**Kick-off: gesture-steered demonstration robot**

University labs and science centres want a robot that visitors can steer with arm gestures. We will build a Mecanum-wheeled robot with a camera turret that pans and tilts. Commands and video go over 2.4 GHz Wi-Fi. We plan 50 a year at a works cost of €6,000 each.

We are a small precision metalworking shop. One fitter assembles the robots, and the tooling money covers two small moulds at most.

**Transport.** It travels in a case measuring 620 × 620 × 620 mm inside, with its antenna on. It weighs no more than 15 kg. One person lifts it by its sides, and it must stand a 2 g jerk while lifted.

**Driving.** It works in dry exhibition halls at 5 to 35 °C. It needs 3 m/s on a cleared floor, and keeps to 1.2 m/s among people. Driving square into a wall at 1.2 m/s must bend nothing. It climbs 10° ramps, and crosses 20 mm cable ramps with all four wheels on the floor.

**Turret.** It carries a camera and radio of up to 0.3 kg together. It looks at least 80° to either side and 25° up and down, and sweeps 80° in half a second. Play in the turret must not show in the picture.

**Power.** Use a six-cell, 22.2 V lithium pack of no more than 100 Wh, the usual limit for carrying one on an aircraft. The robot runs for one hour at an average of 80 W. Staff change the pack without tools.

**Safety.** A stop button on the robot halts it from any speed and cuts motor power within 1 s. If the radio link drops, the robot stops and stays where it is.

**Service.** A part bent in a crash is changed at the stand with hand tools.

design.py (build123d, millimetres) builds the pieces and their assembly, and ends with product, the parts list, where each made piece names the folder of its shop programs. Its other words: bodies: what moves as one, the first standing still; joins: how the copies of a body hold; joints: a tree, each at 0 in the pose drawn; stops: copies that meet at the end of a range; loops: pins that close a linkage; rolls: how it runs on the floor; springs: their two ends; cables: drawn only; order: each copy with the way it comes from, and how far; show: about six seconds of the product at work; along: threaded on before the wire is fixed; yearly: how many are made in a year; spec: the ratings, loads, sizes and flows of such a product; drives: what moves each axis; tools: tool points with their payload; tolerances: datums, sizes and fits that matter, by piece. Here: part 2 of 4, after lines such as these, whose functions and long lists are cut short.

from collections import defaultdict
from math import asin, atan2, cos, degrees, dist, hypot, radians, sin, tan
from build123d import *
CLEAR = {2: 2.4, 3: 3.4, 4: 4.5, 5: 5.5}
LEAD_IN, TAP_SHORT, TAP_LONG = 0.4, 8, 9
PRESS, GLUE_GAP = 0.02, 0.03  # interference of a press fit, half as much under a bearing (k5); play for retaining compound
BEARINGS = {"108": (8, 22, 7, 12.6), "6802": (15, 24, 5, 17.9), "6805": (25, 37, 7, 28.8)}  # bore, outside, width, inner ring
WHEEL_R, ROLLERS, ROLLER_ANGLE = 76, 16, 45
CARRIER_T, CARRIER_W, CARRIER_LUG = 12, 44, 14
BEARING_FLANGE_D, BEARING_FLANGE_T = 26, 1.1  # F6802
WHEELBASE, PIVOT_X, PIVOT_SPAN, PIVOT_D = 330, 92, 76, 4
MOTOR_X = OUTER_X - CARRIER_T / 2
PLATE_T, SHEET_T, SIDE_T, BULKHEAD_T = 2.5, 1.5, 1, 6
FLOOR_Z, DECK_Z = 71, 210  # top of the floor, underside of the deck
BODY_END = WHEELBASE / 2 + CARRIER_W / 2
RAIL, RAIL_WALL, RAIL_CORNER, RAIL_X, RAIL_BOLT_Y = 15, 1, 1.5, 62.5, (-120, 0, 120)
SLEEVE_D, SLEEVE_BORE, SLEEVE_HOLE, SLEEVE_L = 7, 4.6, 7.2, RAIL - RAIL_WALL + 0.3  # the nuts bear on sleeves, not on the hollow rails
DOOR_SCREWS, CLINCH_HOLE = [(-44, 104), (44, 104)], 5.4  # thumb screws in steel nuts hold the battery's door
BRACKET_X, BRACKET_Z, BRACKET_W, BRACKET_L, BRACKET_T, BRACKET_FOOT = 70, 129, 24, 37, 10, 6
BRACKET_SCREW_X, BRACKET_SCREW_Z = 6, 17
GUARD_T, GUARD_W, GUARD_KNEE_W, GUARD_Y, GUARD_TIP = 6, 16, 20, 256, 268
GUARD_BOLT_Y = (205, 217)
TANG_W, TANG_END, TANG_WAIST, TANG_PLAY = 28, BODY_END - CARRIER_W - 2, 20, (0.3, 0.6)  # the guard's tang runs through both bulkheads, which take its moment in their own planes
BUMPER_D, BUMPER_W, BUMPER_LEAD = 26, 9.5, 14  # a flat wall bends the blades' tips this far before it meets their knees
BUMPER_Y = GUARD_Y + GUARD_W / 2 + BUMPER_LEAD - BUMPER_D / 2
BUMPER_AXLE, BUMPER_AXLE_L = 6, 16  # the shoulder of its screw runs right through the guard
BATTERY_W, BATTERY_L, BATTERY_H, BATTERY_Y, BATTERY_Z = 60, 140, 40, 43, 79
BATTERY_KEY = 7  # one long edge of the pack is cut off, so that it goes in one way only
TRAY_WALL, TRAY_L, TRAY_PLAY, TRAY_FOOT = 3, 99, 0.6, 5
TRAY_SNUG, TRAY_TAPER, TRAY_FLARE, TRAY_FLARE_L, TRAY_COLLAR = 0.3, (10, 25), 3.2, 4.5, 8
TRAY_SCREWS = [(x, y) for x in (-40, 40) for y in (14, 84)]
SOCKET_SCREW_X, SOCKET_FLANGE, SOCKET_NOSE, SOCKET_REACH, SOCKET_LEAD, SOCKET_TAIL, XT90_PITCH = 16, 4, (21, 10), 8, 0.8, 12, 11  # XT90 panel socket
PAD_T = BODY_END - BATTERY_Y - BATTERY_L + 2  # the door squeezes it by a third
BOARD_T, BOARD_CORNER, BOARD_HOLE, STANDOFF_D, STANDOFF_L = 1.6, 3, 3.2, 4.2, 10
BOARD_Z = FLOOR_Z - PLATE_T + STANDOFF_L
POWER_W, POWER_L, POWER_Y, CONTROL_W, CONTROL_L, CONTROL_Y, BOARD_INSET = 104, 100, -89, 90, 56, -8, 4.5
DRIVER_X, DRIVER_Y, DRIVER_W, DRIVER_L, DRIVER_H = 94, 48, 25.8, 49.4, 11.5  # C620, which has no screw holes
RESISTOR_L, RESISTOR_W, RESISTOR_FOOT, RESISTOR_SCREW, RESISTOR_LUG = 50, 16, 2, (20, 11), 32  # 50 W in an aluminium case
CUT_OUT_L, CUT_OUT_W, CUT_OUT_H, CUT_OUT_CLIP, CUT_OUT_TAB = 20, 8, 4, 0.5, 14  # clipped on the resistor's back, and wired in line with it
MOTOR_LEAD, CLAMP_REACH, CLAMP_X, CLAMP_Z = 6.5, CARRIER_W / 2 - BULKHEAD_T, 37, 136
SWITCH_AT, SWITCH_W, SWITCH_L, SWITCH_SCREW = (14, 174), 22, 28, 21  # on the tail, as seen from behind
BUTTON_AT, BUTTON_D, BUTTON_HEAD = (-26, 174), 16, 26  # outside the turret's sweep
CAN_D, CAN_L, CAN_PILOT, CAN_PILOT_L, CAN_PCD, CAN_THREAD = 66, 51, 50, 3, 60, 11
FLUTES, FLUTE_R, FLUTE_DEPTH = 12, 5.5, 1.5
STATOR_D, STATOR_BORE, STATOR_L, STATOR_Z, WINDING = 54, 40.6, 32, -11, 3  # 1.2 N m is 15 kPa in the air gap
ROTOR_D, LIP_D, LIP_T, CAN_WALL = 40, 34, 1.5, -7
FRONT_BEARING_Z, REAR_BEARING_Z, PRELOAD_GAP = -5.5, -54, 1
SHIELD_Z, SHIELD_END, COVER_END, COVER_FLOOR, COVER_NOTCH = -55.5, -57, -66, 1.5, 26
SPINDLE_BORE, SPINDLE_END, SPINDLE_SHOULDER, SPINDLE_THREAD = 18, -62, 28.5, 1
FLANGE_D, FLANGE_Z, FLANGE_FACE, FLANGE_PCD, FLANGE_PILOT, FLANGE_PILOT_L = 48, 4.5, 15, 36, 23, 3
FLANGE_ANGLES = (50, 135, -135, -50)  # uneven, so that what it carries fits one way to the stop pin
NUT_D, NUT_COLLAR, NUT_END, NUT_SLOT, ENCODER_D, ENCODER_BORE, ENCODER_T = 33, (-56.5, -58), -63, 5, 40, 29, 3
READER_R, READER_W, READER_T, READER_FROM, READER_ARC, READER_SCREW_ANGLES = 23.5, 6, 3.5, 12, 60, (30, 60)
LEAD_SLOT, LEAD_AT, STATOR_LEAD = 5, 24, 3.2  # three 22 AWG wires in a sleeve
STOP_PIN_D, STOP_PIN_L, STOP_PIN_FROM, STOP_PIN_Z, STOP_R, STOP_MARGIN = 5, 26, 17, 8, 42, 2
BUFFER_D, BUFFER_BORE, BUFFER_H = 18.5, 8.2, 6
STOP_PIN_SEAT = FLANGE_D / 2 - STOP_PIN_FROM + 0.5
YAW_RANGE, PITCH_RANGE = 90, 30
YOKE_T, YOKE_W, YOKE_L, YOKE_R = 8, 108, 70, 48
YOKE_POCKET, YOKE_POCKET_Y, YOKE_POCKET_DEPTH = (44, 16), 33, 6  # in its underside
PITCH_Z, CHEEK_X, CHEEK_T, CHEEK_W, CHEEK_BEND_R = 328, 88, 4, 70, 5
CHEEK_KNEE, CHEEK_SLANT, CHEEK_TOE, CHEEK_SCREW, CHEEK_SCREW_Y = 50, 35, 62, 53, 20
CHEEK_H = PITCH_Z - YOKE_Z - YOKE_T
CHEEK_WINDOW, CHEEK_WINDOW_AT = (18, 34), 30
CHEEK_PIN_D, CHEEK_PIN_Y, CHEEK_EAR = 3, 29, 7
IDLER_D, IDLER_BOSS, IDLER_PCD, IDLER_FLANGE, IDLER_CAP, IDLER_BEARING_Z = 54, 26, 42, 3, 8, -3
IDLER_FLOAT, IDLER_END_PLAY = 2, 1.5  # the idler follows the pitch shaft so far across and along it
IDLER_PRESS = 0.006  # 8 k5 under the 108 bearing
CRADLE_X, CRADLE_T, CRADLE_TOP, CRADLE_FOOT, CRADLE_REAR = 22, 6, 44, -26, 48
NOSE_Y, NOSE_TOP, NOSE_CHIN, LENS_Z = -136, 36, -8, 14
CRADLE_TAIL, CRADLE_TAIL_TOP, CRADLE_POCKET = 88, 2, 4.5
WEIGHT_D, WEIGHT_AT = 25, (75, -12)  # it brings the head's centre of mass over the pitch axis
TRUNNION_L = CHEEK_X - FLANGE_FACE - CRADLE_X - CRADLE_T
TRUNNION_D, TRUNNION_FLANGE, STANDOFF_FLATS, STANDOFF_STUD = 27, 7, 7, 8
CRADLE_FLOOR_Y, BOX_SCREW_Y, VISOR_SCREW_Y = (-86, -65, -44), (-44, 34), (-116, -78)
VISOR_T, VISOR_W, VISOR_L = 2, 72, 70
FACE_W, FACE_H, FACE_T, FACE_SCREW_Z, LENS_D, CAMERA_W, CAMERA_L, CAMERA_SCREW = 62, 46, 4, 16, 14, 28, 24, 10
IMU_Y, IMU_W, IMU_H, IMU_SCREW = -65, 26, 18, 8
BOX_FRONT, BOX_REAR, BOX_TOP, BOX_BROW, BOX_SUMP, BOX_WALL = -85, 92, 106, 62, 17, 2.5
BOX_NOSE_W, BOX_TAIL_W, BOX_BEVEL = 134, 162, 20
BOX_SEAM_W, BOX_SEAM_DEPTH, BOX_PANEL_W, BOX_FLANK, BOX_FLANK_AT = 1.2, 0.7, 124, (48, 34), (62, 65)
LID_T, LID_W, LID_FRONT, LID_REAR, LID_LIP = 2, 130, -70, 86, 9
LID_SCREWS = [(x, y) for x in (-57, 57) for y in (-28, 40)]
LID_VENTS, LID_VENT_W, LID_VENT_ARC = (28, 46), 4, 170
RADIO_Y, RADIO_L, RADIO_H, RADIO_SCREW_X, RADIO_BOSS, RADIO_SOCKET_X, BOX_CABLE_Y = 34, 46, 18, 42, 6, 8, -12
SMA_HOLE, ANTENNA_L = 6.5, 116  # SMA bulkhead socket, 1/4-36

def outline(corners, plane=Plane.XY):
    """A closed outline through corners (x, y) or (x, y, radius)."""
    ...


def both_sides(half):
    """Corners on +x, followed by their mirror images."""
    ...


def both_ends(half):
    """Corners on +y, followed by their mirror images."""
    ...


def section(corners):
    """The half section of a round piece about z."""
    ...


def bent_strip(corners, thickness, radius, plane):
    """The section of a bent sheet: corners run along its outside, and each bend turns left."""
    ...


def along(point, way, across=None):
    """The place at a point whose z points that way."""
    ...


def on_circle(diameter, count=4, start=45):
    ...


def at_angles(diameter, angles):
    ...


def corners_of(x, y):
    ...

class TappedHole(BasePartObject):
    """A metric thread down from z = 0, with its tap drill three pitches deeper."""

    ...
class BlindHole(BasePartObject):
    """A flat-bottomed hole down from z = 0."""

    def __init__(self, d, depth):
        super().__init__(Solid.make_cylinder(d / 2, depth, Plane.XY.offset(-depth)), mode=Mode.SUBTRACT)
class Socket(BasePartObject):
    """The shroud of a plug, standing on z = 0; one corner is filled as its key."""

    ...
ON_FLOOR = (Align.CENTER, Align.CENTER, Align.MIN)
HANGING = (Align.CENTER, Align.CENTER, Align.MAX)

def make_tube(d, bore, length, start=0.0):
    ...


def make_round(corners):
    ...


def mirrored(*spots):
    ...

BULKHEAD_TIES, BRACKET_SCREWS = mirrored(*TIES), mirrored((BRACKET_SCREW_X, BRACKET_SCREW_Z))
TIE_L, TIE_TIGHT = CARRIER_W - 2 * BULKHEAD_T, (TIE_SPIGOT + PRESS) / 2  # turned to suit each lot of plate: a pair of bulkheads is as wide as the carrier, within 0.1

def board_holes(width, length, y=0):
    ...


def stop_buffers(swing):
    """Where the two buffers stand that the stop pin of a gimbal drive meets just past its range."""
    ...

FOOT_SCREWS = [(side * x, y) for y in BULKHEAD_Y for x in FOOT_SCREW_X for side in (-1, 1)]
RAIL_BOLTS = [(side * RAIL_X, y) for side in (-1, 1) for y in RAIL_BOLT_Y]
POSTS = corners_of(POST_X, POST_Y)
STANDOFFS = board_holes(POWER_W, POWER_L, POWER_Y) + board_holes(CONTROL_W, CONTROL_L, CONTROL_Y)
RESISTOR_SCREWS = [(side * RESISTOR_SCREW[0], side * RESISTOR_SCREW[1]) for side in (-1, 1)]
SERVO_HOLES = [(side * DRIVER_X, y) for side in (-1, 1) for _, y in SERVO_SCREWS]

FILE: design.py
def make_guard_bracket():
    """An angle that keeps the guard in its slots; x points away from the bulkhead, y up."""
    top = BRACKET_SCREW_Z + 6
    with BuildPart() as part:
        extrude(outline([(0, -BRACKET_T / 2), (BRACKET_L, -BRACKET_T / 2, 1), (BRACKET_L, BRACKET_T / 2, 1), (BRACKET_FOOT, BRACKET_T / 2, 4.5), (BRACKET_FOOT, top, 2), (0, top)]),
                BRACKET_W / 2, both=True)
        with Locations(*[along((BRACKET_FOOT, z, x), (1, 0, 0)) for x, z in BRACKET_SCREWS]):
            BlindHole(CLEAR[4], BRACKET_FOOT)
        with Locations(*[along((y - BODY_END, BRACKET_T / 2, 0), (0, 1, 0)) for y in GUARD_BOLT_Y]):
            BlindHole(CLEAR[4], BRACKET_T)
    return part.part


def make_guard():
    """Drawn for the corner on +x and +y; the others are this one turned round or over."""
    near, far, tip, nose = GUARD_Y - GUARD_W / 2, GUARD_Y + GUARD_W / 2, GUARD_TIP + GUARD_W / 2, BUMPER_Y + GUARD_W / 2
    inner, outer, axle = BRACKET_X - TANG_W / 2, BRACKET_X + TANG_W / 2, WHEELBASE / 2
    with BuildPart() as part:
        extrude(outline([(inner, TANG_END, 2), (outer, TANG_END, 2), (outer, axle - TIE_L / 2 + 2, 4), (inner + TANG_WAIST - 2, axle - 2, 10), (outer, axle + TIE_L / 2 - 1, 4),
                         (outer, 217, 30), (113, far - GUARD_KNEE_W, 30), (tip, near, 7.5), (tip, nose, 7.5),
                         (tip - GUARD_W, nose, 7.5), (tip - 1.5 * GUARD_W, far, 10), (102, far, 16), (inner, 223, 16)]), GUARD_T / 2, both=True)
        with BuildSketch():
            with Locations((BRACKET_X, BODY_END + 1)):
                SlotOverall(20, 9, rotation=90)
        extrude(amount=GUARD_T, both=True, mode=Mode.SUBTRACT)
        with Locations(*[(BRACKET_X, y) for y in GUARD_BOLT_Y]):
            Hole(CLEAR[4] / 2)
        with Locations((GUARD_TIP, BUMPER_Y)):
            Hole(BUMPER_AXLE / 2)
    return part.part


BUMPER_BORE = BUMPER_AXLE + 0.1
BUMPER_PROFILE = [(BUMPER_BORE / 2, 0), (BUMPER_D / 2, 0, 1.5), (BUMPER_D / 2, BUMPER_W, 1.5), (BUMPER_BORE / 2, BUMPER_W)]


def make_guard_roller():
    return make_round(BUMPER_PROFILE)


# ================================================================ supply and boards
BATTERY_MID = BATTERY_Z + BATTERY_H / 2


def battery_section(play, under=0.0):
    """The pack's keyed outline (x, z) about its middle, with play above and at the sides."""
    x, top, foot, key = BATTERY_W / 2 + play, BATTERY_H / 2 + play, -BATTERY_H / 2 - under, BATTERY_KEY + play / 2
    return [(-x, foot), (x, foot), (x, top - key), (x - key, top), (-x, top)]


def make_battery_tray():
    """A tunnel on the floor, from the battery's nose (y = 0) to the rear bulkhead: its mouth is as wide as the bulkheads' windows, its far end leads the pack onto the socket"""
    middle, inside = BATTERY_MID - FLOOR_Z, BATTERY_W + 2 * TRAY_PLAY
    outside = lambda play: (BATTERY_W + 2 * (play + TRAY_WALL), middle + BATTERY_H / 2 + play + TRAY_WALL)
    rows = [(0, TRAY_SNUG, 0), (TRAY_TAPER[0], TRAY_SNUG, 0), (TRAY_TAPER[1], TRAY_PLAY, 0), (TRAY_L - TRAY_FLARE_L, TRAY_PLAY, 0), (TRAY_L, TRAY_FLARE, 1)]
    tunnel = [outline(battery_section(play, under), Plane((0, y, middle), (1, 0, 0), (0, -1, 0))) for y, play, under in rows]
    with BuildPart() as part:
        for start, play in ((-TRAY_WALL, TRAY_PLAY), (TRAY_L - TRAY_COLLAR, TRAY_FLARE)):
            width, height = outside(play)
            extrude(outline(both_sides([(width / 2, 0), (width / 2, height, TRAY_WALL)]), Plane.XZ.offset(-start)), TRAY_L - start, dir=(0, 1, 0))
        with BuildSketch():
            with Locations(*[(0, y) for y in {y for _, y in TRAY_SCREWS}]):
                RectangleRounded(2 * TRAY_SCREWS[-1][0] + 12, 12, 4)
        extrude(amount=TRAY_FOOT)
        loft(tunnel, ruled=True, mode=Mode.SUBTRACT)
        with BuildSketch():  # windows leave two runners below and two straps above
            with Locations((0, TRAY_L / 2 - 1)):
                RectangleRounded(inside - 18, TRAY_L - 20, 5)
        extrude(amount=height, mode=Mode.SUBTRACT)
        with BuildSketch(Plane.YZ):
            with Locations((TRAY_L / 2, middle - 2)):
                RectangleRounded(TRAY_L - 26, BATTERY_H - 18, 5)
        extrude(amount=width, both=True, mode=Mode.SUBTRACT)
        with Locations(*TRAY_SCREWS):
            Hole(CLEAR[3] / 2)
        with BuildSketch(Plane.XZ):
            with Locations((0, middle)):
                Rectangle(SOCKET_NOSE[0] + 0.6, SOCKET_NOSE[1] + 0.6)
                with GridLocations(2 * SOCKET_SCREW_X, 0, 2, 1):
                    Circle(CLEAR[3] / 2)
        extrude(amount=TRAY_WALL, mode=Mode.SUBTRACT)
    return part.part


def make_battery():
    with BuildPart() as part:
        extrude(outline([(*corner, 3) for corner in battery_section(0)], Plane.XZ), BATTERY_L, dir=(0, 1, 0))
        chamfer(part.edges().group_by(Axis.Y)[0], 1)
        Box(SOCKET_NOSE[0] + 0.4, SOCKET_REACH + 1, SOCKET_NOSE[1] + 0.4, align=(Align.CENTER, Align.MIN, Align.CENTER), mode=Mode.SUBTRACT)
        with Locations(*[along((side * SOCKET_SCREW_X, 0, 0), (0, -1, 0)) for side in (-1, 1)]):
            BlindHole(8, 3)
        with Locations((0, BATTERY_L, 0)):  # finger pull
            Box(36, 14, 14, align=(Align.CENTER, Align.MAX, Align.CENTER), mode=Mode.SUBTRACT)
        with Locations((0, BATTERY_L - 5, 0)):
            Box(36, 9, 14, align=(Align.CENTER, Align.MAX, Align.MIN), mode=Mode.SUBTRACT)
    return part.part


def make_battery_socket():
    """Its nose points to +z from the flange's face, and finds the pack 1 mm off centre."""
    with BuildPart() as part:
        with Locations((0, 0, -SOCKET_TAIL)):
            Box(*SOCKET_NOSE, SOCKET_TAIL + TRAY_WALL + SOCKET_REACH, align=ON_FLOOR)
        chamfer(part.edges().group_by(Axis.Z)[-1], SOCKET_LEAD)
        with BuildSketch():
            RectangleRounded(2 * SOCKET_SCREW_X + 9, SOCKET_NOSE[1] + 6, 3)
        extrude(amount=-SOCKET_FLANGE)
        with GridLocations(2 * SOCKET_SCREW_X, 0, 2, 1):
            Hole(3 / 2)
    return part.part


def make_battery_pad():
    with BuildPart() as part:
        with BuildSketch():
            RectangleRounded(BATTERY_W - 6, BATTERY_H - 6, 3)
        extrude(amount=PAD_T)
    return part.part


def make_board(width, length):
    with BuildPart() as part:
        with BuildSketch():
            RectangleRounded(width, length, BOARD_CORNER)
            with Locations(*board_holes(width, length)):
                Circle(BOARD_HOLE / 2, mode=Mode.SUBTRACT)
        extrude(amount=BOARD_T)
    return part.part


def make_power_board():
    return make_board(POWER_W, POWER_L)


def make_controller_board():
    return make_board(CONTROL_W, CONTROL_L)


def make_driver(width, length, sockets, screws=()):
    with BuildPart() as part:
        Box(width, length, DRIVER_H, align=ON_FLOOR)
        with Locations((0, 0, DRIVER_H)), GridLocations(4, 0, 5, 1):  # cooling ribs
            Box(2, length - 24, 4, mode=Mode.SUBTRACT)
        for x, y, *size in sockets.values():
            with Locations((x, y, DRIVER_H)):
                Socket(*size)
        for x, y in screws:
            with Locations(Pos(x, y, 0) * Rot(180, 0, 0)):
                BlindHole(3, 7)
    return part.part


def make_brake_resistor():
    """It lies along x, with a solder lug at each end."""
    with BuildPart() as part:
        extrude(outline(both_sides([(RESISTOR_W / 2, 0), (RESISTOR_W / 2, RESISTOR_W, 4)]), Plane.YZ), RESISTOR_L / 2, both=True)
        with Locations(*RESISTOR_SCREWS):
            Box(10, 7, RESISTOR_FOOT, align=ON_FLOOR)
            Hole(CLEAR[3] / 2)
        with Locations((0, 0, RESISTOR_W / 2)):
            Box(2 * RESISTOR_LUG + 6, 4, 1)
    return part.part


def make_brake_cut_out():
    """A flat thermostat with a tab at each end, in a spring clip that straddles the resistor; z = 0 is the resistor's back."""
    half, leg = RESISTOR_W / 2 - 0.02, -RESISTOR_W / 2 - 2
    with BuildPart() as part:
        extrude(outline(both_sides([(half, 0), (half, leg), (half + CUT_OUT_CLIP, leg), (half + CUT_OUT_CLIP, CUT_OUT_CLIP)]), Plane.YZ), CUT_OUT_L / 4, both=True)
        Box(CUT_OUT_L, CUT_OUT_W, CUT_OUT_H, align=ON_FLOOR)
        with Locations((0, 0, CUT_OUT_H / 2)):
            Box(2 * CUT_OUT_TAB + 2, 4, 0.8)
    return part.part


def make_lead_clamp():
    """It stands on a stud; its eye, along x, is open at the top, so that a lead with its plug is pressed in from the side."""
    with BuildPart() as part:
        revolve(section([(0, -BULKHEAD_T), (2, -BULKHEAD_T, 0.4), (2, 0), (4.5, 0), (4.5, 3), (2.5, 5), (2.5, CLAMP_REACH - 4), (0, CLAMP_REACH - 4)]), Axis.Z)
        with Locations((0, 0, CLAMP_REACH)):
            Cylinder(MOTOR_LEAD / 2 + 2, 7, rotation=(0, 90, 0))
            Cylinder(MOTOR_LEAD / 2, 7, rotation=(0, 90, 0), mode=Mode.SUBTRACT)
            Box(7, 2.4, MOTOR_LEAD, align=ON_FLOOR, mode=Mode.SUBTRACT)
    return part.part


def make_main_switch():
    """Its flange lies behind the panel, at z = 0."""
    with BuildPart() as part:
        Box(SWITCH_W + 4, 2 * SWITCH_SCREW + 9, 5, align=HANGING)
        Box(SWITCH_W, SWITCH_L, 24, align=HANGING)
        Box(SWITCH_W, SWITCH_L, SHEET_T + 2.5, align=ON_FLOOR)
        extrude(outline([(-11, 3), (11, 3), (11, 9), (0, 6), (-11, 5.5)], Plane.YZ), 8, both=True)
        with Locations((0, 0, -24)), GridLocations(0, 16, 1, 2):  # terminals
            Box(9, 1.2, 8, align=HANGING)
        with GridLocations(0, 2 * SWITCH_SCREW, 1, 2):
            Hole(3 / 2)
    return part.part


def make_cut_off_button():
    r = BUTTON_D / 2
    return make_round([(0, -28), (5, -28), (5, -20), (r - 1, -20), (r - 1, -12), (r, -12), (r, 0), (r + 2, 0), (r + 2, 2), (6, 2), (6, 7),
                       (BUTTON_HEAD / 2, 7), (BUTTON_HEAD / 2, 14, 3), (0, 14)])


def make_panel_nut(thread, flats, height):
    with BuildPart() as part:
        with BuildSketch():
            RegularPolygon(flats / 2, 6, major_radius=False)
            Circle(thread / 2, mode=Mode.SUBTRACT)
        extrude(amount=height)
    return part.part


# ================================================================ gimbal drive
SPINDLE_R, SEAT_R = BEARINGS["6805"][0] / 2, BEARINGS["6805"][1] / 2
HOUSING_PROFILE = [(LIP_D / 2, CAN_PILOT_L), (CAN_PILOT / 2, CAN_PILOT_L, LEAD_IN), (CAN_PILOT / 2, 0), (CAN_D / 2, 0, LEAD_IN), (CAN_D / 2, -CAN_L, LEAD_IN),
                   (STATOR_D / 2, -CAN_L, LEAD_IN), (STATOR_D / 2, STATOR_Z), (STATOR_D / 2 - 0.7, STATOR_Z), (STATOR_D / 2 - 0.7, CAN_WALL),
                   (SEAT_R + GLUE_GAP / 2, CAN_WALL, LEAD_IN), (SEAT_R + GLUE_GAP / 2, CAN_PILOT_L - LIP_T), (LIP_D / 2, CAN_PILOT_L - LIP_T)]
FLUTE_CIRCLE = CAN_D / 2 + FLUTE_R - FLUTE_DEPTH


def make_gimbal_housing():
    with BuildPart() as part:
        revolve(section(HOUSING_PROFILE), Axis.Z)
        with PolarLocations(FLUTE_CIRCLE, FLUTES):  # cooling flutes
            BlindHole(2 * FLUTE_R, CAN_L)
        with Locations(*[along((x, y, z), (0, 0, way)) for x, y in on_circle(CAN_PCD) for z, way in ((0, 1), (-CAN_L, -1))]):
            TappedHole(3, CAN_THREAD)
    return part.part


SHIELD_TOP, FLOATING_SEAT_R = REAR_BEARING_Z + BEARINGS["6805"][2] - 0.5, SEAT_R + 0.01  # the rear bearing slides under its preload spring
SHIELD_PROFILE = [(LIP_D / 2, SHIELD_END), (STATOR_D / 2 - 0.05, SHIELD_END, LEAD_IN), (STATOR_D / 2 - 0.05, SHIELD_Z), (CAN_D / 2, SHIELD_Z, LEAD_IN),
                  (CAN_D / 2, -CAN_L, LEAD_IN), (STATOR_D / 2 - 0.02, -CAN_L), (STATOR_D / 2 - 0.02, SHIELD_TOP, LEAD_IN), (FLOATING_SEAT_R, SHIELD_TOP, LEAD_IN),
                  (FLOATING_SEAT_R, REAR_BEARING_Z - PRELOAD_GAP), (LIP_D / 2, REAR_BEARING_Z - PRELOAD_GAP)]
READER_SCREWS, READER_THREAD = at_angles(2 * READER_R, READER_SCREW_ANGLES), 5.5


def make_end_shield():
    with BuildPart() as part:
        revolve(section(SHIELD_PROFILE), Axis.Z)
        with Locations(*on_circle(CAN_PCD)):
            Hole(CLEAR[3] / 2)
        with BuildSketch(Plane.XY.offset(SHIELD_END)):  # the stator's lead is laid in from the side, with its plug on
            with Locations((CAN_D / 2, 0)):
                SlotCenterToCenter(CAN_D - 2 * LEAD_AT, LEAD_SLOT)
        extrude(amount=SHIELD_TOP - SHIELD_END, mode=Mode.SUBTRACT)
        with Locations(*[along((x, y, SHIELD_END), (0, 0, -1)) for x, y in READER_SCREWS]):
            TappedHole(2, READER_THREAD)
    return part.part


COVER_PROFILE = [(0, COVER_END), (CAN_D / 2, COVER_END, LEAD_IN), (CAN_D / 2, SHIELD_Z, LEAD_IN), (STATOR_D / 2, SHIELD_Z, LEAD_IN),
                 (STATOR_D / 2, COVER_END + COVER_FLOOR), (0, COVER_END + COVER_FLOOR)]


def make_encoder_cover():
    with BuildPart() as part:
        revolve(section(COVER_PROFILE), Axis.Z)
        with Locations(*on_circle(CAN_PCD)):
            Hole(CLEAR[3] / 2)
        with Locations((CAN_D / 2, 0, COVER_END + COVER_FLOOR)):  # it goes on over the two leads
            Box(20, COVER_NOTCH, SHIELD_Z - COVER_END, align=ON_FLOOR, mode=Mode.SUBTRACT)
    return part.part


FLANGE_SCREWS = at_angles(FLANGE_PCD, FLANGE_ANGLES)
MATING_SCREWS = [(y, -x) for x, y in FLANGE_SCREWS]  # as yoke and cradle see them: the stop pin points along their -y
SPINDLE_NECK = FRONT_BEARING_Z + BEARINGS["6805"][2]
SPINDLE_PROFILE = [(SPINDLE_BORE / 2, SPINDLE_END, LEAD_IN), (SPINDLE_R, SPINDLE_END, 0.7), (SPINDLE_R, SPINDLE_NECK), (SPINDLE_SHOULDER / 2, SPINDLE_NECK),
                   (SPINDLE_SHOULDER / 2, FLANGE_Z), (FLANGE_D / 2, FLANGE_Z, LEAD_IN), (FLANGE_D / 2, FLANGE_FACE, LEAD_IN), (FLANGE_PILOT / 2 - 0.02, FLANGE_FACE),
                   (FLANGE_PILOT / 2 - 0.02, FLANGE_FACE + FLANGE_PILOT_L, LEAD_IN), (SPINDLE_BORE / 2, FLANGE_FACE + FLANGE_PILOT_L, LEAD_IN)]


def make_gimbal_shaft():
    with BuildPart() as part:
        revolve(section(SPINDLE_PROFILE), Axis.Z)
        with Locations(*FLANGE_SCREWS):
            Hole(4 / 2)
        with Locations(along((FLANGE_D / 2, 0, STOP_PIN_Z), (1, 0, 0))):
            BlindHole(STOP_PIN_D + GLUE_GAP, STOP_PIN_SEAT)
    return part.part


NUT_PROFILE = [(SPINDLE_R, NUT_END), (ENCODER_BORE / 2, NUT_END, LEAD_IN), (ENCODER_BORE / 2, NUT_COLLAR[1]), (NUT_D / 2, NUT_COLLAR[1]), (NUT_D / 2, NUT_COLLAR[0]),
               (SPINDLE_SHOULDER / 2, NUT_COLLAR[0]), (SPINDLE_SHOULDER / 2, REAR_BEARING_Z), (SPINDLE_R, REAR_BEARING_Z)]
ENCODER_Z = NUT_COLLAR[1] - ENCODER_T


def make_shaft_nut():
    with BuildPart() as part:
        revolve(section(NUT_PROFILE), Axis.Z)
        with Locations((0, 0, NUT_END)), PolarLocations(SPINDLE_R, 4):  # a castle socket takes these slots beyond the encoder ring, which comes off with the nut
            Box(8, NUT_SLOT, ENCODER_Z - NUT_END, align=ON_FLOOR, mode=Mode.SUBTRACT)
    return part.part


def make_stator():
    top, foot, out, bore = STATOR_Z, STATOR_Z - STATOR_L, STATOR_D / 2 - 0.02, STATOR_BORE / 2
    with BuildPart() as part:
        revolve(section([(bore, foot), (out, foot), (out, top), (bore, top)]), Axis.Z)
        with Locations((0, 0, (top + foot) / 2)), PolarLocations(bore + 3, 18):  # coils
            Box(4.4, 6, STATOR_L + 2 * WINDING)
    return part.part


def make_rotor():
    """Its hub is the spacer between the two bearings."""
    top, foot, bore, hub = FRONT_BEARING_Z, REAR_BEARING_Z + BEARINGS["6805"][2], SPINDLE_R + 0.02, SPINDLE_SHOULDER / 2
    return make_round([(bore, foot), (hub, foot), (hub, STATOR_Z - STATOR_L), (ROTOR_D / 2, STATOR_Z - STATOR_L), (ROTOR_D / 2, STATOR_Z),
                       (hub, STATOR_Z), (hub, top), (bore, top)])


def make_encoder_ring():
    return make_tube(ENCODER_D, ENCODER_BORE + 0.06, ENCODER_T, ENCODER_Z)


def make_encoder_reader():
    """An arc on the end shield, half a millimetre off the ring."""
    with BuildPart() as part:
        with BuildSketch(Plane.XZ.rotated((0, 0, READER_FROM))):
            with Locations((READER_R, SHIELD_END - READER_T / 2)):
                Rectangle(READER_W, READER_T)
        revolve(axis=Axis.Z, revolution_arc=READER_ARC)
        with Locations(*[(x, y, SHIELD_END) for x, y in READER_SCREWS]):
            BlindHole(CLEAR[2], READER_T)
    return part.part


def make_stop_buffer():
    """A rubber ring, stretched over the head of an M5 screw."""
    return make_tube(BUFFER_D, BUFFER_BORE, BUFFER_H)


# ================================================================ turret
CHEEK_SCREWS, CHEEK_PINS, YOKE_CLAMP = corners_of(CHEEK_X - CHEEK_SCREW, CHEEK_SCREW_Y), corners_of(CHEEK_X - CHEEK_SCREW, CHEEK_PIN_Y), (-21, 0)


def make_yoke_base():
    with BuildPart() as part:
        with BuildSketch() as plan:
            RectangleRounded(YOKE_W, YOKE_L, 6)
            Circle(YOKE_R)
            fillet([v for v in plan.vertices() if abs(hypot(v.X, v.Y) - YOKE_R) < 1e-6], 12)
        extrude(amount=YOKE_T)
        with BuildSketch():
            with Locations((0, -YOKE_POCKET_Y), (0, YOKE_POCKET_Y)):
                RectangleRounded(*YOKE_POCKET, 7)
        extrude(amount=YOKE_POCKET_DEPTH, mode=Mode.SUBTRACT)
        Hole(FLANGE_PILOT / 2)
        with Locations(*MATING_SCREWS):
            Hole(CLEAR[4] / 2)
        with Locations(*CHEEK_SCREWS, YOKE_CLAMP):
            Hole(4 / 2)
        with Locations(*CHEEK_PINS):
            Hole(CHEEK_PIN_D / 2)
    return part.part


CHEEK_SECTION = [(-CHEEK_W / 2, 0), (CHEEK_KNEE, 0), (CHEEK_H, (CHEEK_H - CHEEK_KNEE) * tan(radians(CHEEK_SLANT))), (CHEEK_H, CHEEK_TOE)]


CHEEK_FOOT_HOLES = {d: [(CHEEK_H, side * y, CHEEK_SCREW) for side in (-1, 1)] for d, y in ((CLEAR[4], CHEEK_SCREW_Y), (CHEEK_PIN_D, CHEEK_PIN_Y))}


def make_cheek(bore, holes, ears=()):
    """x points down from the pitch axis, z inward from the outer face."""
    slant = Vector(cos(radians(CHEEK_SLANT)), 0, sin(radians(CHEEK_SLANT)))
    with BuildPart() as part:
        extrude(bent_strip(CHEEK_SECTION, CHEEK_T, CHEEK_BEND_R, Plane.XZ), CHEEK_W / 2, both=True)
        with BuildSketch():
            Circle(CHEEK_W / 2)
            Rectangle(CHEEK_H, CHEEK_W, align=(Align.MIN, Align.CENTER))
        extrude(amount=CHEEK_TOE, mode=Mode.INTERSECT)
        for ear in ears:
            with Locations(ear):
                Cylinder(CHEEK_EAR, CHEEK_T, align=ON_FLOOR)
        with Locations((0, 0, CHEEK_T)):
            BlindHole(bore, CHEEK_T)
        for d, spots in holes.items():
            with Locations(*[(x, y, CHEEK_T) for x, y in spots]):
                BlindHole(d, CHEEK_T)
        for d, spots in CHEEK_FOOT_HOLES.items():
            with Locations(*[along(spot, (1, 0, 0)) for spot in spots]):
                BlindHole(d, CHEEK_T)
        with BuildSketch(Plane(Vector(CHEEK_KNEE, 0, 0) + slant * CHEEK_WINDOW_AT, x_dir=slant, z_dir=slant.cross(Vector(0, 1, 0)))):
            RectangleRounded(*CHEEK_WINDOW, 8)
        extrude(amount=CHEEK_T, mode=Mode.SUBTRACT)
    return part.part


IDLER_SCREWS = on_circle(IDLER_PCD, 3, 0)


def make_motor_cheek():
    return make_cheek(CAN_PILOT + 0.3, {CLEAR[3]: on_circle(CAN_PCD), CLEAR[5]: stop_buffers(PITCH_RANGE)}, ears=stop_buffers(PITCH_RANGE))


def make_idler_cheek():
    return make_cheek(IDLER_BOSS + 2 * IDLER_FLOAT + 1, {3: IDLER_SCREWS})


IDLER_HOLE, IDLER_WASHER, IDLER_MOUTH = 3 + 2 * IDLER_FLOAT, 12, IDLER_BEARING_Z - IDLER_END_PLAY
IDLER_SEAT, IDLER_SEAT_END = BEARINGS["108"][1] / 2 + 0.01, IDLER_BEARING_Z + BEARINGS["108"][2] + IDLER_END_PLAY
IDLER_PROFILE = [(IDLER_SEAT, IDLER_MOUTH, LEAD_IN), (IDLER_BOSS / 2, IDLER_MOUTH, LEAD_IN), (IDLER_BOSS / 2, 0), (IDLER_D / 2, 0), (IDLER_D / 2, IDLER_FLANGE, LEAD_IN),
                 (IDLER_BOSS / 2, IDLER_FLANGE), (IDLER_BOSS / 2, IDLER_CAP, 1), (IDLER_SEAT - 2, IDLER_CAP), (IDLER_SEAT - 2, IDLER_SEAT_END), (IDLER_SEAT, IDLER_SEAT_END)]


def make_idler_housing():
    """It slides over the self-aligning bearing, and is screwed down wherever that has put it."""
    with BuildPart() as part:
        revolve(section(IDLER_PROFILE), Axis.Z)
        with Locations(*IDLER_SCREWS):
            Hole(IDLER_HOLE / 2)
    return part.part


IDLER_REACH, IDLER_SPIGOT_L = CHEEK_X + IDLER_BEARING_Z - CRADLE_X - CRADLE_T, 3
STUB, STUB_END = (BEARINGS["108"][0] + IDLER_PRESS) / 2, IDLER_REACH + BEARINGS["108"][2]
IDLER_TRUNNION_PROFILE = [(0, -IDLER_SPIGOT_L), (FLANGE_PILOT / 2 - 0.03, -IDLER_SPIGOT_L, LEAD_IN), (FLANGE_PILOT / 2 - 0.03, 0), (FLANGE_D / 2, 0, LEAD_IN),
                          (FLANGE_D / 2, TRUNNION_FLANGE, LEAD_IN), (10, TRUNNION_FLANGE, 1.5), (7, IDLER_REACH - 4), (STUB + 1.5, IDLER_REACH - 2),
                          (STUB + 1.5, IDLER_REACH), (STUB, IDLER_REACH), (STUB, STUB_END, LEAD_IN), (0, STUB_END)]


def make_idler_trunnion():
    with BuildPart() as part:
        revolve(section(IDLER_TRUNNION_PROFILE), Axis.Z)
        with Locations(*MATING_SCREWS):
            Hole(4 / 2)
        with Locations(along((0, 0, -IDLER_SPIGOT_L), (0, 0, -1))):  # the head's cables are clamped on the pitch axis
            TappedHole(4, TAP_SHORT)
    return part.part

TRUNNION_PROFILE = [(FLANGE_PILOT / 2, 0.3, LEAD_IN), (TRUNNION_D / 2, 0.3), (TRUNNION_D / 2, TRUNNION_L), (FLANGE_PILOT / 2 - 0.03, TRUNNION_L),
                    (FLANGE_PILOT / 2 - 0.03, TRUNNION_L + 4, LEAD_IN), (SPINDLE_BORE / 2, TRUNNION_L + 4, LEAD_IN), (SPINDLE_BORE / 2, FLANGE_PILOT_L + 1), (FLANGE_PILOT / 2, FLANGE_PILOT_L + 1)]


def make_drive_trunnion():
    """It centres the cradle on the pitch shaft; the four brass standoffs round it carry the load."""
    return make_round(TRUNNION_PROFILE)


def make_trunnion_standoff():
    with BuildPart() as part:
        with BuildSketch():
            RegularPolygon(STANDOFF_FLATS / 2, 6, major_radius=False)
        extrude(amount=TRUNNION_L)
        revolve(section([(0, 0), (0, -STANDOFF_STUD), (2, -STANDOFF_STUD, LEAD_IN), (2, 0)]), Axis.Z)
        with Locations((0, 0, TRUNNION_L)):
            BlindHole(4, TAP_LONG)
    return part.part


CRADLE_FLOOR_Z = CRADLE_FOOT + 4
CRADLE_THREADS = [*[((y, CRADLE_TOP, 0), (0, 1, 0)) for y in BOX_SCREW_Y], *[((y, NOSE_TOP, 0), (0, 1, 0)) for y in VISOR_SCREW_Y],
                  *[((NOSE_Y, LENS_Z + side * FACE_SCREW_Z, 0), (-1, 0, 0)) for side in (-1, 1)]]
CRADLE_POCKETS = [[(y, z, 4.5) for y, z in corners] for corners in (((-121, 21), (-121, -2), (-111, -2), (-97, -16), (-27, -16), (-27, 21)), ((-36, 39), (-36, 26), (27, 26), (27, 39)))]


def make_cradle_side(side):
    """x runs from the front to the rear, y up, both from the pitch axis; pockets in the inner face lighten nose and top"""
    with BuildPart() as part:
        extrude(outline([(NOSE_Y, NOSE_CHIN), (-114, NOSE_CHIN, 8), (-96, CRADLE_FOOT, 8), (CRADLE_TAIL, CRADLE_FOOT, 12), (CRADLE_TAIL, CRADLE_TAIL_TOP, 12),
                         (CRADLE_REAR, CRADLE_TAIL_TOP, 8), (CRADLE_REAR, CRADLE_TOP, 2), (-53, CRADLE_TOP, 4), (-61, NOSE_TOP, 4), (NOSE_Y, NOSE_TOP)]), CRADLE_T / 2, both=True)
        for pocket in CRADLE_POCKETS:
            extrude(outline(pocket, Plane.XY.offset(-side * CRADLE_T / 2)), CRADLE_POCKET, dir=(0, 0, side), mode=Mode.SUBTRACT)
        Hole(FLANGE_PILOT / 2)
        with Locations(*MATING_SCREWS, WEIGHT_AT):
            Hole(CLEAR[4] / 2)
        with Locations(*[(y, CRADLE_FLOOR_Z) for y in CRADLE_FLOOR_Y]):
            Hole(CLEAR[3] / 2)
        with Locations(*[along(mouth, way) for mouth, way in CRADLE_THREADS]):
            TappedHole(3, TAP_LONG)
    return part.part


def make_left_cradle_side():
    return make_cradle_side(1)


def make_right_cradle_side():
    return make_cradle_side(-1)


WEIGHT_PROFILE = both_ends([(0, CRADLE_X), (WEIGHT_D / 2, CRADLE_X, 1)])


def make_counterweight():
    """It also ties the tails of the cradle together"""
    with BuildPart() as part:
        revolve(section(WEIGHT_PROFILE), Axis.Z)
        with Locations(*[along((0, 0, side * CRADLE_X), (0, 0, side)) for side in (-1, 1)]):
            TappedHole(4, TAP_SHORT)
    return part.part


def make_cradle_floor():
    with BuildPart() as part:
        with BuildSketch():
            with Locations((0, CRADLE_FLOOR_Y[1])):
                RectangleRounded(2 * CRADLE_X, CRADLE_FLOOR_Y[2] - CRADLE_FLOOR_Y[0] + 12, 1)
            with Locations((0, IMU_Y)), GridLocations(0, 2 * IMU_SCREW, 1, 2):
                Circle(CLEAR[3] / 2, mode=Mode.SUBTRACT)
        extrude(amount=CRADLE_T / 2, both=True)
        with Locations(*[along((side * CRADLE_X, y, 0), (side, 0, 0)) for y in CRADLE_FLOOR_Y for side in (-1, 1)]):
            TappedHole(3, TAP_SHORT)
    return part.part


CRADLE_SCREW_X = CRADLE_X + CRADLE_T / 2
VISOR_SCREWS = [(side * CRADLE_SCREW_X, y) for side in (-1, 1) for y in VISOR_SCREW_Y]


def make_visor():
    with BuildPart() as part:
        extrude(outline(both_sides([(FACE_W / 2, NOSE_Y + 0.3, 2), (VISOR_W / 2, NOSE_Y + 24, 6), (VISOR_W / 2, NOSE_Y + VISOR_L, 3)])), VISOR_T)
        with Locations(*VISOR_SCREWS):
            Hole(CLEAR[3] / 2)
        with BuildSketch():
            with Locations((0, NOSE_Y + VISOR_L / 2)), GridLocations(18, 0, 2, 1):  # vents over the camera
                SlotOverall(26, 5, rotation=90)
        extrude(amount=VISOR_T, mode=Mode.SUBTRACT)
    return part.part


def make_camera_plate():
    x, y = FACE_W / 2, FACE_H / 2
    with BuildPart() as part:
        extrude(outline(both_sides(both_ends([(x - 16, y - 3, 8), (x - 9, y, 6), (x, y, 3), (x, y - 10, 6), (x - 4, y - 17, 8)]))), FACE_T)
        Hole(LENS_D / 2 + 0.2)
        with Locations(*corners_of(CRADLE_SCREW_X, FACE_SCREW_Z)):
            Hole(CLEAR[3] / 2)
        with Locations(*corners_of(CAMERA_SCREW, CAMERA_SCREW)):
            Hole(CLEAR[2] / 2)
    return part.part


def make_camera():
    with BuildPart() as part:
        Box(CAMERA_W, CAMERA_W, CAMERA_L, align=HANGING)
        fillet(part.edges().filter_by(Axis.Z), 2)
        revolve(section([(0, 0), (LENS_D / 2, 0), (LENS_D / 2, FACE_T + 4, 0.5), (5, FACE_T + 4), (4, FACE_T + 2), (0, FACE_T + 3)]), Axis.Z)
        with Locations(*corners_of(CAMERA_SCREW, CAMERA_SCREW)):
            BlindHole(2, 6)
        with Locations(along((0, 0, -CAMERA_L), (0, 0, -1))):
            Socket(12, 5)
    return part.part


def make_inertial_sensor():
    with BuildPart() as part:
        Box(IMU_W, IMU_W, IMU_H, align=HANGING)
        chamfer(part.edges().filter_by(Axis.Z), 2)
        with GridLocations(0, 2 * IMU_SCREW, 1, 2):
            BlindHole(3, 6)
        with Locations(along((0, IMU_W / 2, -IMU_H / 2), (0, 1, 0), (1, 0, 0))):
            Socket(10, 5)
    return part.part


def box_body(inset):
    """The top box as its plan, side and front outlines cut it, less a wall."""
    plan = outline(both_sides([(BOX_NOSE_W / 2, BOX_FRONT), (BOX_TAIL_W / 2, 30), (BOX_TAIL_W / 2, BOX_REAR)]))
    side = outline([(BOX_FRONT + 5, CRADLE_TOP), (CRADLE_REAR + 2, CRADLE_TOP), (CRADLE_REAR + 14, BOX_SUMP), (BOX_REAR, BOX_SUMP), (BOX_REAR, BOX_TOP - BOX_BEVEL),
                    (LID_REAR, BOX_TOP), (LID_FRONT, BOX_TOP), (BOX_FRONT, BOX_BROW)], Plane.YZ)
    front = outline(both_sides([(BOX_TAIL_W / 2, 0), (BOX_TAIL_W / 2, BOX_TOP - BOX_BEVEL), (LID_W / 2, BOX_TOP)]), Plane.XZ)
    views = [offset(view, -inset, kind=Kind.INTERSECTION) if inset else view for view in (plan, side, front)]
    with BuildPart() as part:
        extrude(views[0], BOX_TOP)
        for view in views[1:]:
            extrude(view, BOX_TAIL_W, both=True, mode=Mode.INTERSECT)
    return part.part


BOX_SCREWS = [(side * CRADLE_SCREW_X, y) for side in (-1, 1) for y in BOX_SCREW_Y]
RADIO_SCREWS = [(side * RADIO_SCREW_X, RADIO_Y) for side in (-1, 1)]
RADIO_Z = CRADLE_TOP + BOX_WALL + RADIO_BOSS


def box_seams(outside):
    """The joints round the front panel and round the cover in each flank."""
    beneath = box_body(BOX_SEAM_DEPTH)
    with BuildPart() as seams:
        with BuildSketch(Plane.XZ.offset(-LID_FRONT)):
            with Locations((0, BOX_BROW + BOX_SEAM_W)):
                Rectangle(BOX_PANEL_W, BOX_TOP, align=(Align.CENTER, Align.MIN))
            with Locations((0, BOX_BROW + 2 * BOX_SEAM_W)):
                Rectangle(BOX_PANEL_W - 2 * BOX_SEAM_W, BOX_TOP, align=(Align.CENTER, Align.MIN), mode=Mode.SUBTRACT)
        extrude(amount=LID_FRONT - BOX_FRONT)
        for side in (-1, 1):
            with BuildSketch(Plane.YZ.offset(side * BOX_TAIL_W / 2)):
                with Locations(BOX_FLANK_AT):
                    RectangleRounded(*BOX_FLANK, 3)
                    RectangleRounded(*(size - 2 * BOX_SEAM_W for size in BOX_FLANK), 3 - BOX_SEAM_W, mode=Mode.SUBTRACT)
            extrude(amount=-side * BOX_WALL)
        add(outside, mode=Mode.INTERSECT)
        add(beneath, mode=Mode.SUBTRACT)
    return seams.part


def make_top_box():
    outside, inside = box_body(0), box_body(BOX_WALL)
    seams = box_seams(outside)
    with BuildPart() as part:
        add(outside)
        add(inside, mode=Mode.SUBTRACT)
        add(seams, mode=Mode.SUBTRACT)
        with BuildSketch(Plane.XY.offset(BOX_TOP)):
            with Locations((0, (LID_FRONT + LID_REAR) / 2)):
                RectangleRounded(LID_W - 16, LID_REAR - LID_FRONT - 16, 6)
        extrude(amount=-BOX_WALL, mode=Mode.SUBTRACT)
        with Locations(*[(x, y, BOX_TOP) for x, y in LID_SCREWS]):
            Cylinder(5, 10, align=HANGING)
            BlindHole(4, 8)
        with Locations(*[(x, y, RADIO_Z) for x, y in RADIO_SCREWS]):
            Cylinder(5, RADIO_BOSS, align=HANGING)
            BlindHole(4, 6.5)
        with Locations(*[(x, y, CRADLE_TOP + BOX_WALL) for x, y in BOX_SCREWS]):
            BlindHole(CLEAR[3], BOX_WALL)
        with Locations((0, BOX_CABLE_Y, CRADLE_TOP + BOX_WALL)):
            BlindHole(26, BOX_WALL)
    return part.part


LID_SECTION = [(LID_FRONT, 0), (LID_REAR, 0), (LID_REAR, 2 * LID_LIP)]
LID_LIP_OUTLINE = [(-LID_W / 2, 0), (LID_W / 2, 0), (LID_W / 2, LID_LIP + 2, 2), (-LID_W / 2 + 26, LID_LIP + 2, 4), (-LID_W / 2 + 10, 2 * LID_LIP, 3), (-LID_W / 2, 2 * LID_LIP, 3)]


def make_box_lid():
    """Its rear edge is turned up, and rises to a finger tab at one end."""
    with BuildPart() as part:
        extrude(bent_strip(LID_SECTION, LID_T, LID_T, Plane.YZ), LID_W / 2, both=True)
        extrude(outline(LID_LIP_OUTLINE, Plane.XZ), LID_W, both=True, mode=Mode.INTERSECT)
        Hole(SMA_HOLE / 2)
        with Locations(*LID_SCREWS):
            Hole(CLEAR[3] / 2)
        with BuildSketch():
            for radius in LID_VENTS:
                with BuildLine(mode=Mode.PRIVATE) as arc:
                    CenterArc((0, 0), radius, -90 - LID_VENT_ARC / 2, LID_VENT_ARC)
                SlotArc(arc.edge(), LID_VENT_W)
        extrude(amount=LID_T, mode=Mode.SUBTRACT)
    return part.part


def make_radio():
    with BuildPart() as part:
        Box(2 * RADIO_SCREW_X - 14, RADIO_L, RADIO_H, align=ON_FLOOR)
        fillet(part.edges().filter_by(Axis.Z), 3)
        with BuildSketch():
            RectangleRounded(2 * RADIO_SCREW_X + 10, 16, 3)
        extrude(amount=1.5)
        with GridLocations(2 * RADIO_SCREW_X, 0, 2, 1):
            Hole(CLEAR[3] / 2)
        for side, width in ((1, 10), (-1, 12)):  # head cable and camera: neither plug fits the other's socket
            with Locations(along((side * RADIO_SOCKET_X, -RADIO_L / 2, RADIO_H / 2), (0, -1, 0), (1, 0, 0))):
                Socket(width, 5)
        with Locations((2 * RADIO_SOCKET_X, 0, RADIO_H)):  # antenna
            Socket(5, 5)
    return part.part


SMA = 6.35


def make_antenna_socket():
    return make_round([(0, -10), (1.8, -10), (1.8, -2), (4.6, -2), (4.6, 0), (SMA / 2, 0), (SMA / 2, LID_T + 8), (0, LID_T + 8)])


def make_antenna():
    return make_round([(SMA / 2, 0), (5, 0, 0.5), (5, 18), (4.4, 19), (5, 20), (5, 46), (3, 80), (2.6, ANTENNA_L, 1), (0, ANTENNA_L), (0, 7), (SMA / 2, 7)])


# ================================================================ standard parts
def make_screw(kind, d, length):
    head, height, key = {"cap": {2: (3.8, 2, 1.5), 3: (5.5, 3, 2.5), 4: (7, 4, 3), 5: (8.5, 5, 4)}, "button": {3: (5.7, 1.65, 2), 4: (7.6, 2.2, 2.5)}}[kind][d]
    crown = [(head / 2, height, d / 10)] if kind == "cap" else [(head / 2, 0.15 * height), (0.45 * head, 0.4 * height), (0.22 * head, height)]
    with BuildPart() as part:
        revolve(section([(0, -length), (d / 2, -length, 0.12 * d), (d / 2, 0), (head / 2, 0), *crown, (0, height)]), Axis.Z)
        with BuildSketch(Plane.XY.offset(height)):
            RegularPolygon(key / 2, 6, major_radius=False)
        extrude(amount=-0.55 * height, mode=Mode.SUBTRACT)
    return part.part


SHOULDER_SCREWS = {4: (3, 6, 7, 3, 2), 6: (5, 9.5, 10, 4.5, 3)}  # by the shoulder: thread and its length, head and its height, key


def make_shoulder_screw(d, length):
    size, thread, head, height, key = SHOULDER_SCREWS[d]
    r = d / 2 - 0.005
    with BuildPart() as part:
        revolve(section([(0, -length - thread), (size / 2, -length - thread, 0.3), (size / 2, -length), (r, -length), (r, 0), (head / 2, 0), (head / 2, height, 0.3), (0, height)]), Axis.Z)
        with BuildSketch(Plane.XY.offset(height)):
            RegularPolygon(key / 2, 6, major_radius=False)
        extrude(amount=-key, mode=Mode.SUBTRACT)
    return part.part


def make_lock_nut(d):
    flats, hexagon, height = {3: (5.5, 2.4, 4), 4: (7, 3.2, 5), 5: (8, 4.7, 6.2)}[d]
    with BuildPart() as part:
        with BuildSketch():
            RegularPolygon(flats / 2, 6, major_radius=False)
        extrude(amount=hexagon)
        with Locations((0, 0, hexagon)):
            Cone(0.47 * flats, 0.4 * flats, height - hexagon, align=ON_FLOOR)
        Hole(d / 2)
    return part.part


def make_thumb_screw():
    """DIN 464 M4x10, without its knurl"""
    return make_round([(0, -10), (2, -10, 0.5), (2, 0), (4, 0), (4, 6), (8, 6, 0.4), (8, 9.5, 0.4), (0, 9.5)])


def make_clinch_nut():
    return make_round([(2, -0.9), (CLINCH_HOLE / 2, -0.9), (CLINCH_HOLE / 2, 0), (3.95, 0), (3.95, 2), (2, 2)])


def make_pin(d, length):
    return make_round([(0, 0), (d / 2, 0, d / 10), (d / 2, length, d / 10), (0, length)])


def make_inner_ring(size):
    bore, _, width, ring = BEARINGS[size]
    return make_tube(ring, bore, width)


def make_outer_ring(size, flanged=False):
    _, outside, width, ring = BEARINGS[size]
    flange = [(outside / 2, width - BEARING_FLANGE_T), (BEARING_FLANGE_D / 2, width - BEARING_FLANGE_T), (BEARING_FLANGE_D / 2, width)]
    return make_round([(ring / 2 + 0.05, 0), (outside / 2, 0, 0.3), *(flange if flanged else [(outside / 2, width, 0.3)]), (ring / 2 + 0.05, width)])


# ================================================================ where each copy stands, what it moves with, and when it goes in
PLACES, BODIES = defaultdict(list), defaultdict(list, frame=[])
ORDER, JOINS, JOINTS, LOOPS, STOPS, SPRINGS, DRIVES, CABLES, WHEELS = ([] for _ in range(9))
UP, DOWN = (0, 0, 1), (0, 0, -1)
OVER = Rot(180, 0, 0)


def point(place, *at):
    return [round(v, 4) for v in (place * Pos(*at)).position] if at else [round(v, 4) for v in place.position]


def heading(place, way=UP):
    return [round(v, 6) for v in (place * Pos(*way)).position - place.position]


def copy_of(piece, place, body="frame"):
    PLACES[piece].append(place)
    BODIES[body].append(f"{piece}-{len(PLACES[piece])}")
    return BODIES[body][-1]


def step(steps, copies, place=Location(), way=UP, travel=60):
    """The copies go in from that way, as the place sees it."""
    steps.append({"put": copies, "from": heading(place, way), "travel": travel})


def fit(steps, piece, places, body="frame", way=UP, travel=60):
    """Copies of a piece that go in together, by default down their own z."""
    places = places if isinstance(places, list) else [places]
    copies = [copy_of(piece, place, body) for place in places]
    step(steps, copies, places[0], way, travel)
    return copies if len(copies) > 1 else copies[0]


def at(place, spots, z=0.0, turn=Location()):
    return [place * Pos(x, y, z) * turn for x, y in spots]


def group(name, steps, into, place=Location(), way=UP, travel=100):
    into.append({"group": name, "steps": steps})
    step(into, ["@" + name], place, way, travel)


def hinge(name, on, moves, place, way=UP, **more):
    JOINTS.append({"name": name, "type": "hinge", "on": on, "moves": moves, "at": point(place), "axis": heading(place, way), **more})


def bearing(steps, name, place, fixed, turning, way=UP, travel=30):
    rings = copy_of(name + " outer ring", place, fixed), copy_of(name + " inner ring", place, turning)
    step(steps, list(rings), place, way, travel)
    return rings


WORLD = Location()
CORNERS = {"front left": (1, -1), "front right": (-1, -1), "rear left": (1, 1), "rear right": (-1, 1)}
ACROSS = Rot(-90, 0, 0)  # turns z to +y


def corner_place(side, end):
    """x points outward from the robot's middle, under the axle."""
    return Pos(0, end * WHEELBASE / 2, 0) * Rot(0, 0, 90 - 90 * side)


def axle_place(side, end):
    """z points outward from the motor's face, x down."""
    return corner_place(side, end) * Pos(MOTOR_X, 0, WHEEL_R) * Rot(0, 90, 0)


def build_rails(steps, face):
    """Two rails on the inner face of the floor or the deck."""
    fit(steps, "Frame rail", at(face, [(-RAIL_X, 0), (RAIL_X, 0)], RAIL / 2))
    fit(steps, "Rail sleeve", at(face, RAIL_BOLTS, RAIL_WALL))
    fit(steps, "Button screw M4x25", at(face, RAIL_BOLTS, -PLATE_T, OVER))
    fit(steps, "Lock nut M4", at(face, RAIL_BOLTS, RAIL_WALL + SLEEVE_L))


def build_axle_frame(end):
    """Two bulkheads pressed onto the shoulders of four ties, before anything is screwed down."""
    steps, middle = [], end * WHEELBASE / 2
    inner, outer = (Pos(0, middle + face * end * (CARRIER_W - BULKHEAD_T) / 2, 0) * Rot(90, 0, 0) for face in (-1, 1))
    outward = lambda spots, y, across=(1, 0, 0): [along((x, y, z), (0, end, 0), across) for x, z in spots]
    plates = [fit(steps, "Bulkhead", inner)]
    fit(steps, "Lead clamp", outward(mirrored((CLAMP_X, CLAMP_Z)), middle - end * CLAMP_REACH, UP), travel=15)
    ties = fit(steps, "Bulkhead tie", outward(BULKHEAD_TIES, middle), travel=15)
    lid = []
    plates.append(fit(lid if end > 0 else steps, "Bulkhead", outer, way=(0, 0, -end)))
    if end > 0:
        nuts = fit(lid, "Door nut", [place * OVER for place in outward(DOOR_SCREWS, BODY_END - BULKHEAD_T)], travel=10)
        JOINS.extend([nut, plates[1], "press"] for nut in nuts)
        group("door frame", lid, steps, way=(0, end, 0), travel=30)
    JOINS.extend([tie, plate, "press"] for tie in ties for plate in plates)
    group(("front" if end < 0 else "rear") + " axle frame", steps, ORDER)


RESISTOR = Pos(0, -WHEELBASE / 2, FLOOR_Z)
CUT_OUT = RESISTOR * Pos(0, 0, RESISTOR_W)


def build_frame():
    floor = fit(ORDER, "Floor plate", Pos(0, 0, FLOOR_Z - PLATE_T))
    for standoff in fit(ORDER, "Board standoff", at(WORLD, STANDOFFS, FLOOR_Z - PLATE_T), way=DOWN, travel=15):
        JOINS.append([standoff, floor, "press"])  # self-clinching: the plate flows into its groove
    build_rails(ORDER, Pos(0, 0, FLOOR_Z))
    resistor = fit(ORDER, "Brake resistor", RESISTOR)
    fit(ORDER, "Button screw M3x6", at(RESISTOR, RESISTOR_SCREWS, RESISTOR_FOOT))
    JOINS.append([fit(ORDER, "Brake cut-out", CUT_OUT, travel=20), resistor, "clamp"])
    for end in (-1, 1):
        build_axle_frame(end)
    fit(ORDER, "Post", at(WORLD, POSTS, FLOOR_Z))
    fit(ORDER, "Button screw M3x10", at(WORLD, FOOT_SCREWS + POSTS, FLOOR_Z - PLATE_T, OVER))


DRIVERS = {name: Pos(side * DRIVER_X, end * DRIVER_Y, FLOOR_Z) * Rot(0, 0, 90 - 90 * end) for name, (side, end) in CORNERS.items()}
SERVOS = {"yaw": Pos(DRIVER_X, 0, FLOOR_Z), "pitch": Pos(-DRIVER_X, 0, FLOOR_Z)}


def build_electrics():
    fit(ORDER, "Power board", Pos(0, POWER_Y, BOARD_Z))
    fit(ORDER, "Controller board", Pos(0, CONTROL_Y, BOARD_Z))
    fit(ORDER, "Button screw M3x6", at(WORLD, STANDOFFS, BOARD_Z + BOARD_T))
    for driver in fit(ORDER, "Wheel driver", list(DRIVERS.values())):
        JOINS.append([driver, "Floor plate-1", "glue"])  # heat-conducting adhesive tape
    fit(ORDER, "Gimbal driver", list(SERVOS.values()))
    fit(ORDER, "Button screw M3x8", at(WORLD, SERVO_HOLES, FLOOR_Z - PLATE_T, OVER))
    steps, tray, socket = [], Pos(0, BATTERY_Y, FLOOR_Z), Pos(0, BATTERY_Y - TRAY_WALL, BATTERY_MID) * ACROSS
    fit(steps, "Battery tray", tray)
    fit(steps, "Battery socket", socket, way=DOWN)
    fit(steps, "Button screw M3x8", at(socket, [(-SOCKET_SCREW_X, 0), (SOCKET_SCREW_X, 0)], TRAY_WALL), travel=110)
    group("battery tray", steps, ORDER, travel=150)
    fit(ORDER, "Button screw M3x8", at(tray, TRAY_SCREWS, TRAY_FOOT))


def build_gimbal_drive(name, place, fixed, turning, into, wall):
    """A direct drive with a hollow shaft: built aside, screwed behind a wall, and given its stop pin and buffers."""
    steps = []
    housing = fit(steps, "Gimbal housing", place, fixed)
    seated, _ = bearing(steps, "Gimbal bearing", place * Pos(0, 0, FRONT_BEARING_Z), fixed, turning, DOWN, 60)
    stator = fit(steps, "Gimbal stator", place, fixed, DOWN)
    shaft = fit(steps, "Gimbal shaft", place, turning, travel=70)
    rotor = fit(steps, "Gimbal rotor", place, turning, DOWN)
    bearing(steps, "Gimbal bearing", place * Pos(0, 0, REAR_BEARING_Z), fixed, turning, DOWN)
    fit(steps, "Preload spring", place * Pos(0, 0, REAR_BEARING_Z - PRELOAD_GAP), fixed, DOWN)
    fit(steps, "End shield", place, fixed, DOWN)
    nut = fit(steps, "Shaft nut", place, turning, DOWN)
    ring = fit(steps, "Encoder ring", place, turning, DOWN)
    fit(steps, "Encoder reader", place, fixed, DOWN)
    fit(steps, "Cap screw M2x8", at(place, READER_SCREWS, SHIELD_END - READER_T, OVER), fixed)
    if name == "pitch":
        fit(steps, "Encoder cover", place, fixed, DOWN)
        fit(steps, "Button screw M3x25", at(place, on_circle(CAN_PCD), COVER_END, OVER), fixed)
    else:  # the body is its cover
        fit(steps, "Button screw M3x12", at(place, on_circle(CAN_PCD), SHIELD_Z, OVER), fixed)
    JOINS.extend([[stator, housing, "glue"], [rotor, shaft, "glue"], [ring, nut, "glue"]])
    JOINS.append([seated, housing, "glue"])  # retaining compound, which still holds when the housing is warm
    JOINS.append([nut, shaft, "glue"])  # screwed tight, with medium thread lock that a castle socket undoes
    swing, speed = {"yaw": (YAW_RANGE, 300), "pitch": (PITCH_RANGE, 180)}[name]
    hinge(name, fixed, turning, place, range=[-swing, swing])
    DRIVES.append({"joint": name, "by": [stator, rotor], "rated": 1.2, "peak": 3, "speed": speed, "brake": False})
    group(name + " drive", steps, into, place, DOWN)
    fit(into, "Button screw M3x10", at(place, on_circle(CAN_PCD), wall), fixed)
    pin = fit(into, "Stop pin", place * along((STOP_PIN_FROM, 0, STOP_PIN_Z), (1, 0, 0)), turning, travel=STOP_PIN_SEAT)
    fit(into, "Washer M5", at(place, stop_buffers(swing), wall), fixed, travel=15)
    posts = fit(into, "Cap screw M5x12", at(place, stop_buffers(swing), wall + 1), fixed, travel=15)
    fit(into, "Lock nut M5", at(place, stop_buffers(swing), 0, OVER), fixed, travel=15)
    buffers = fit(into, "Stop buffer", at(place, stop_buffers(swing), wall + 1), fixed, travel=15)
    JOINS.extend([[pin, shaft, "glue"], *([buffer, post, "press"] for buffer, post in zip(buffers, posts))])


YAW = Pos(0, 0, DECK_Z) * Rot(0, 0, -90)
PITCHED = Pos(-CHEEK_X, 0, PITCH_Z) * Rot(0, 90, 0)
HEAD = Pos(0, 0, PITCH_Z)
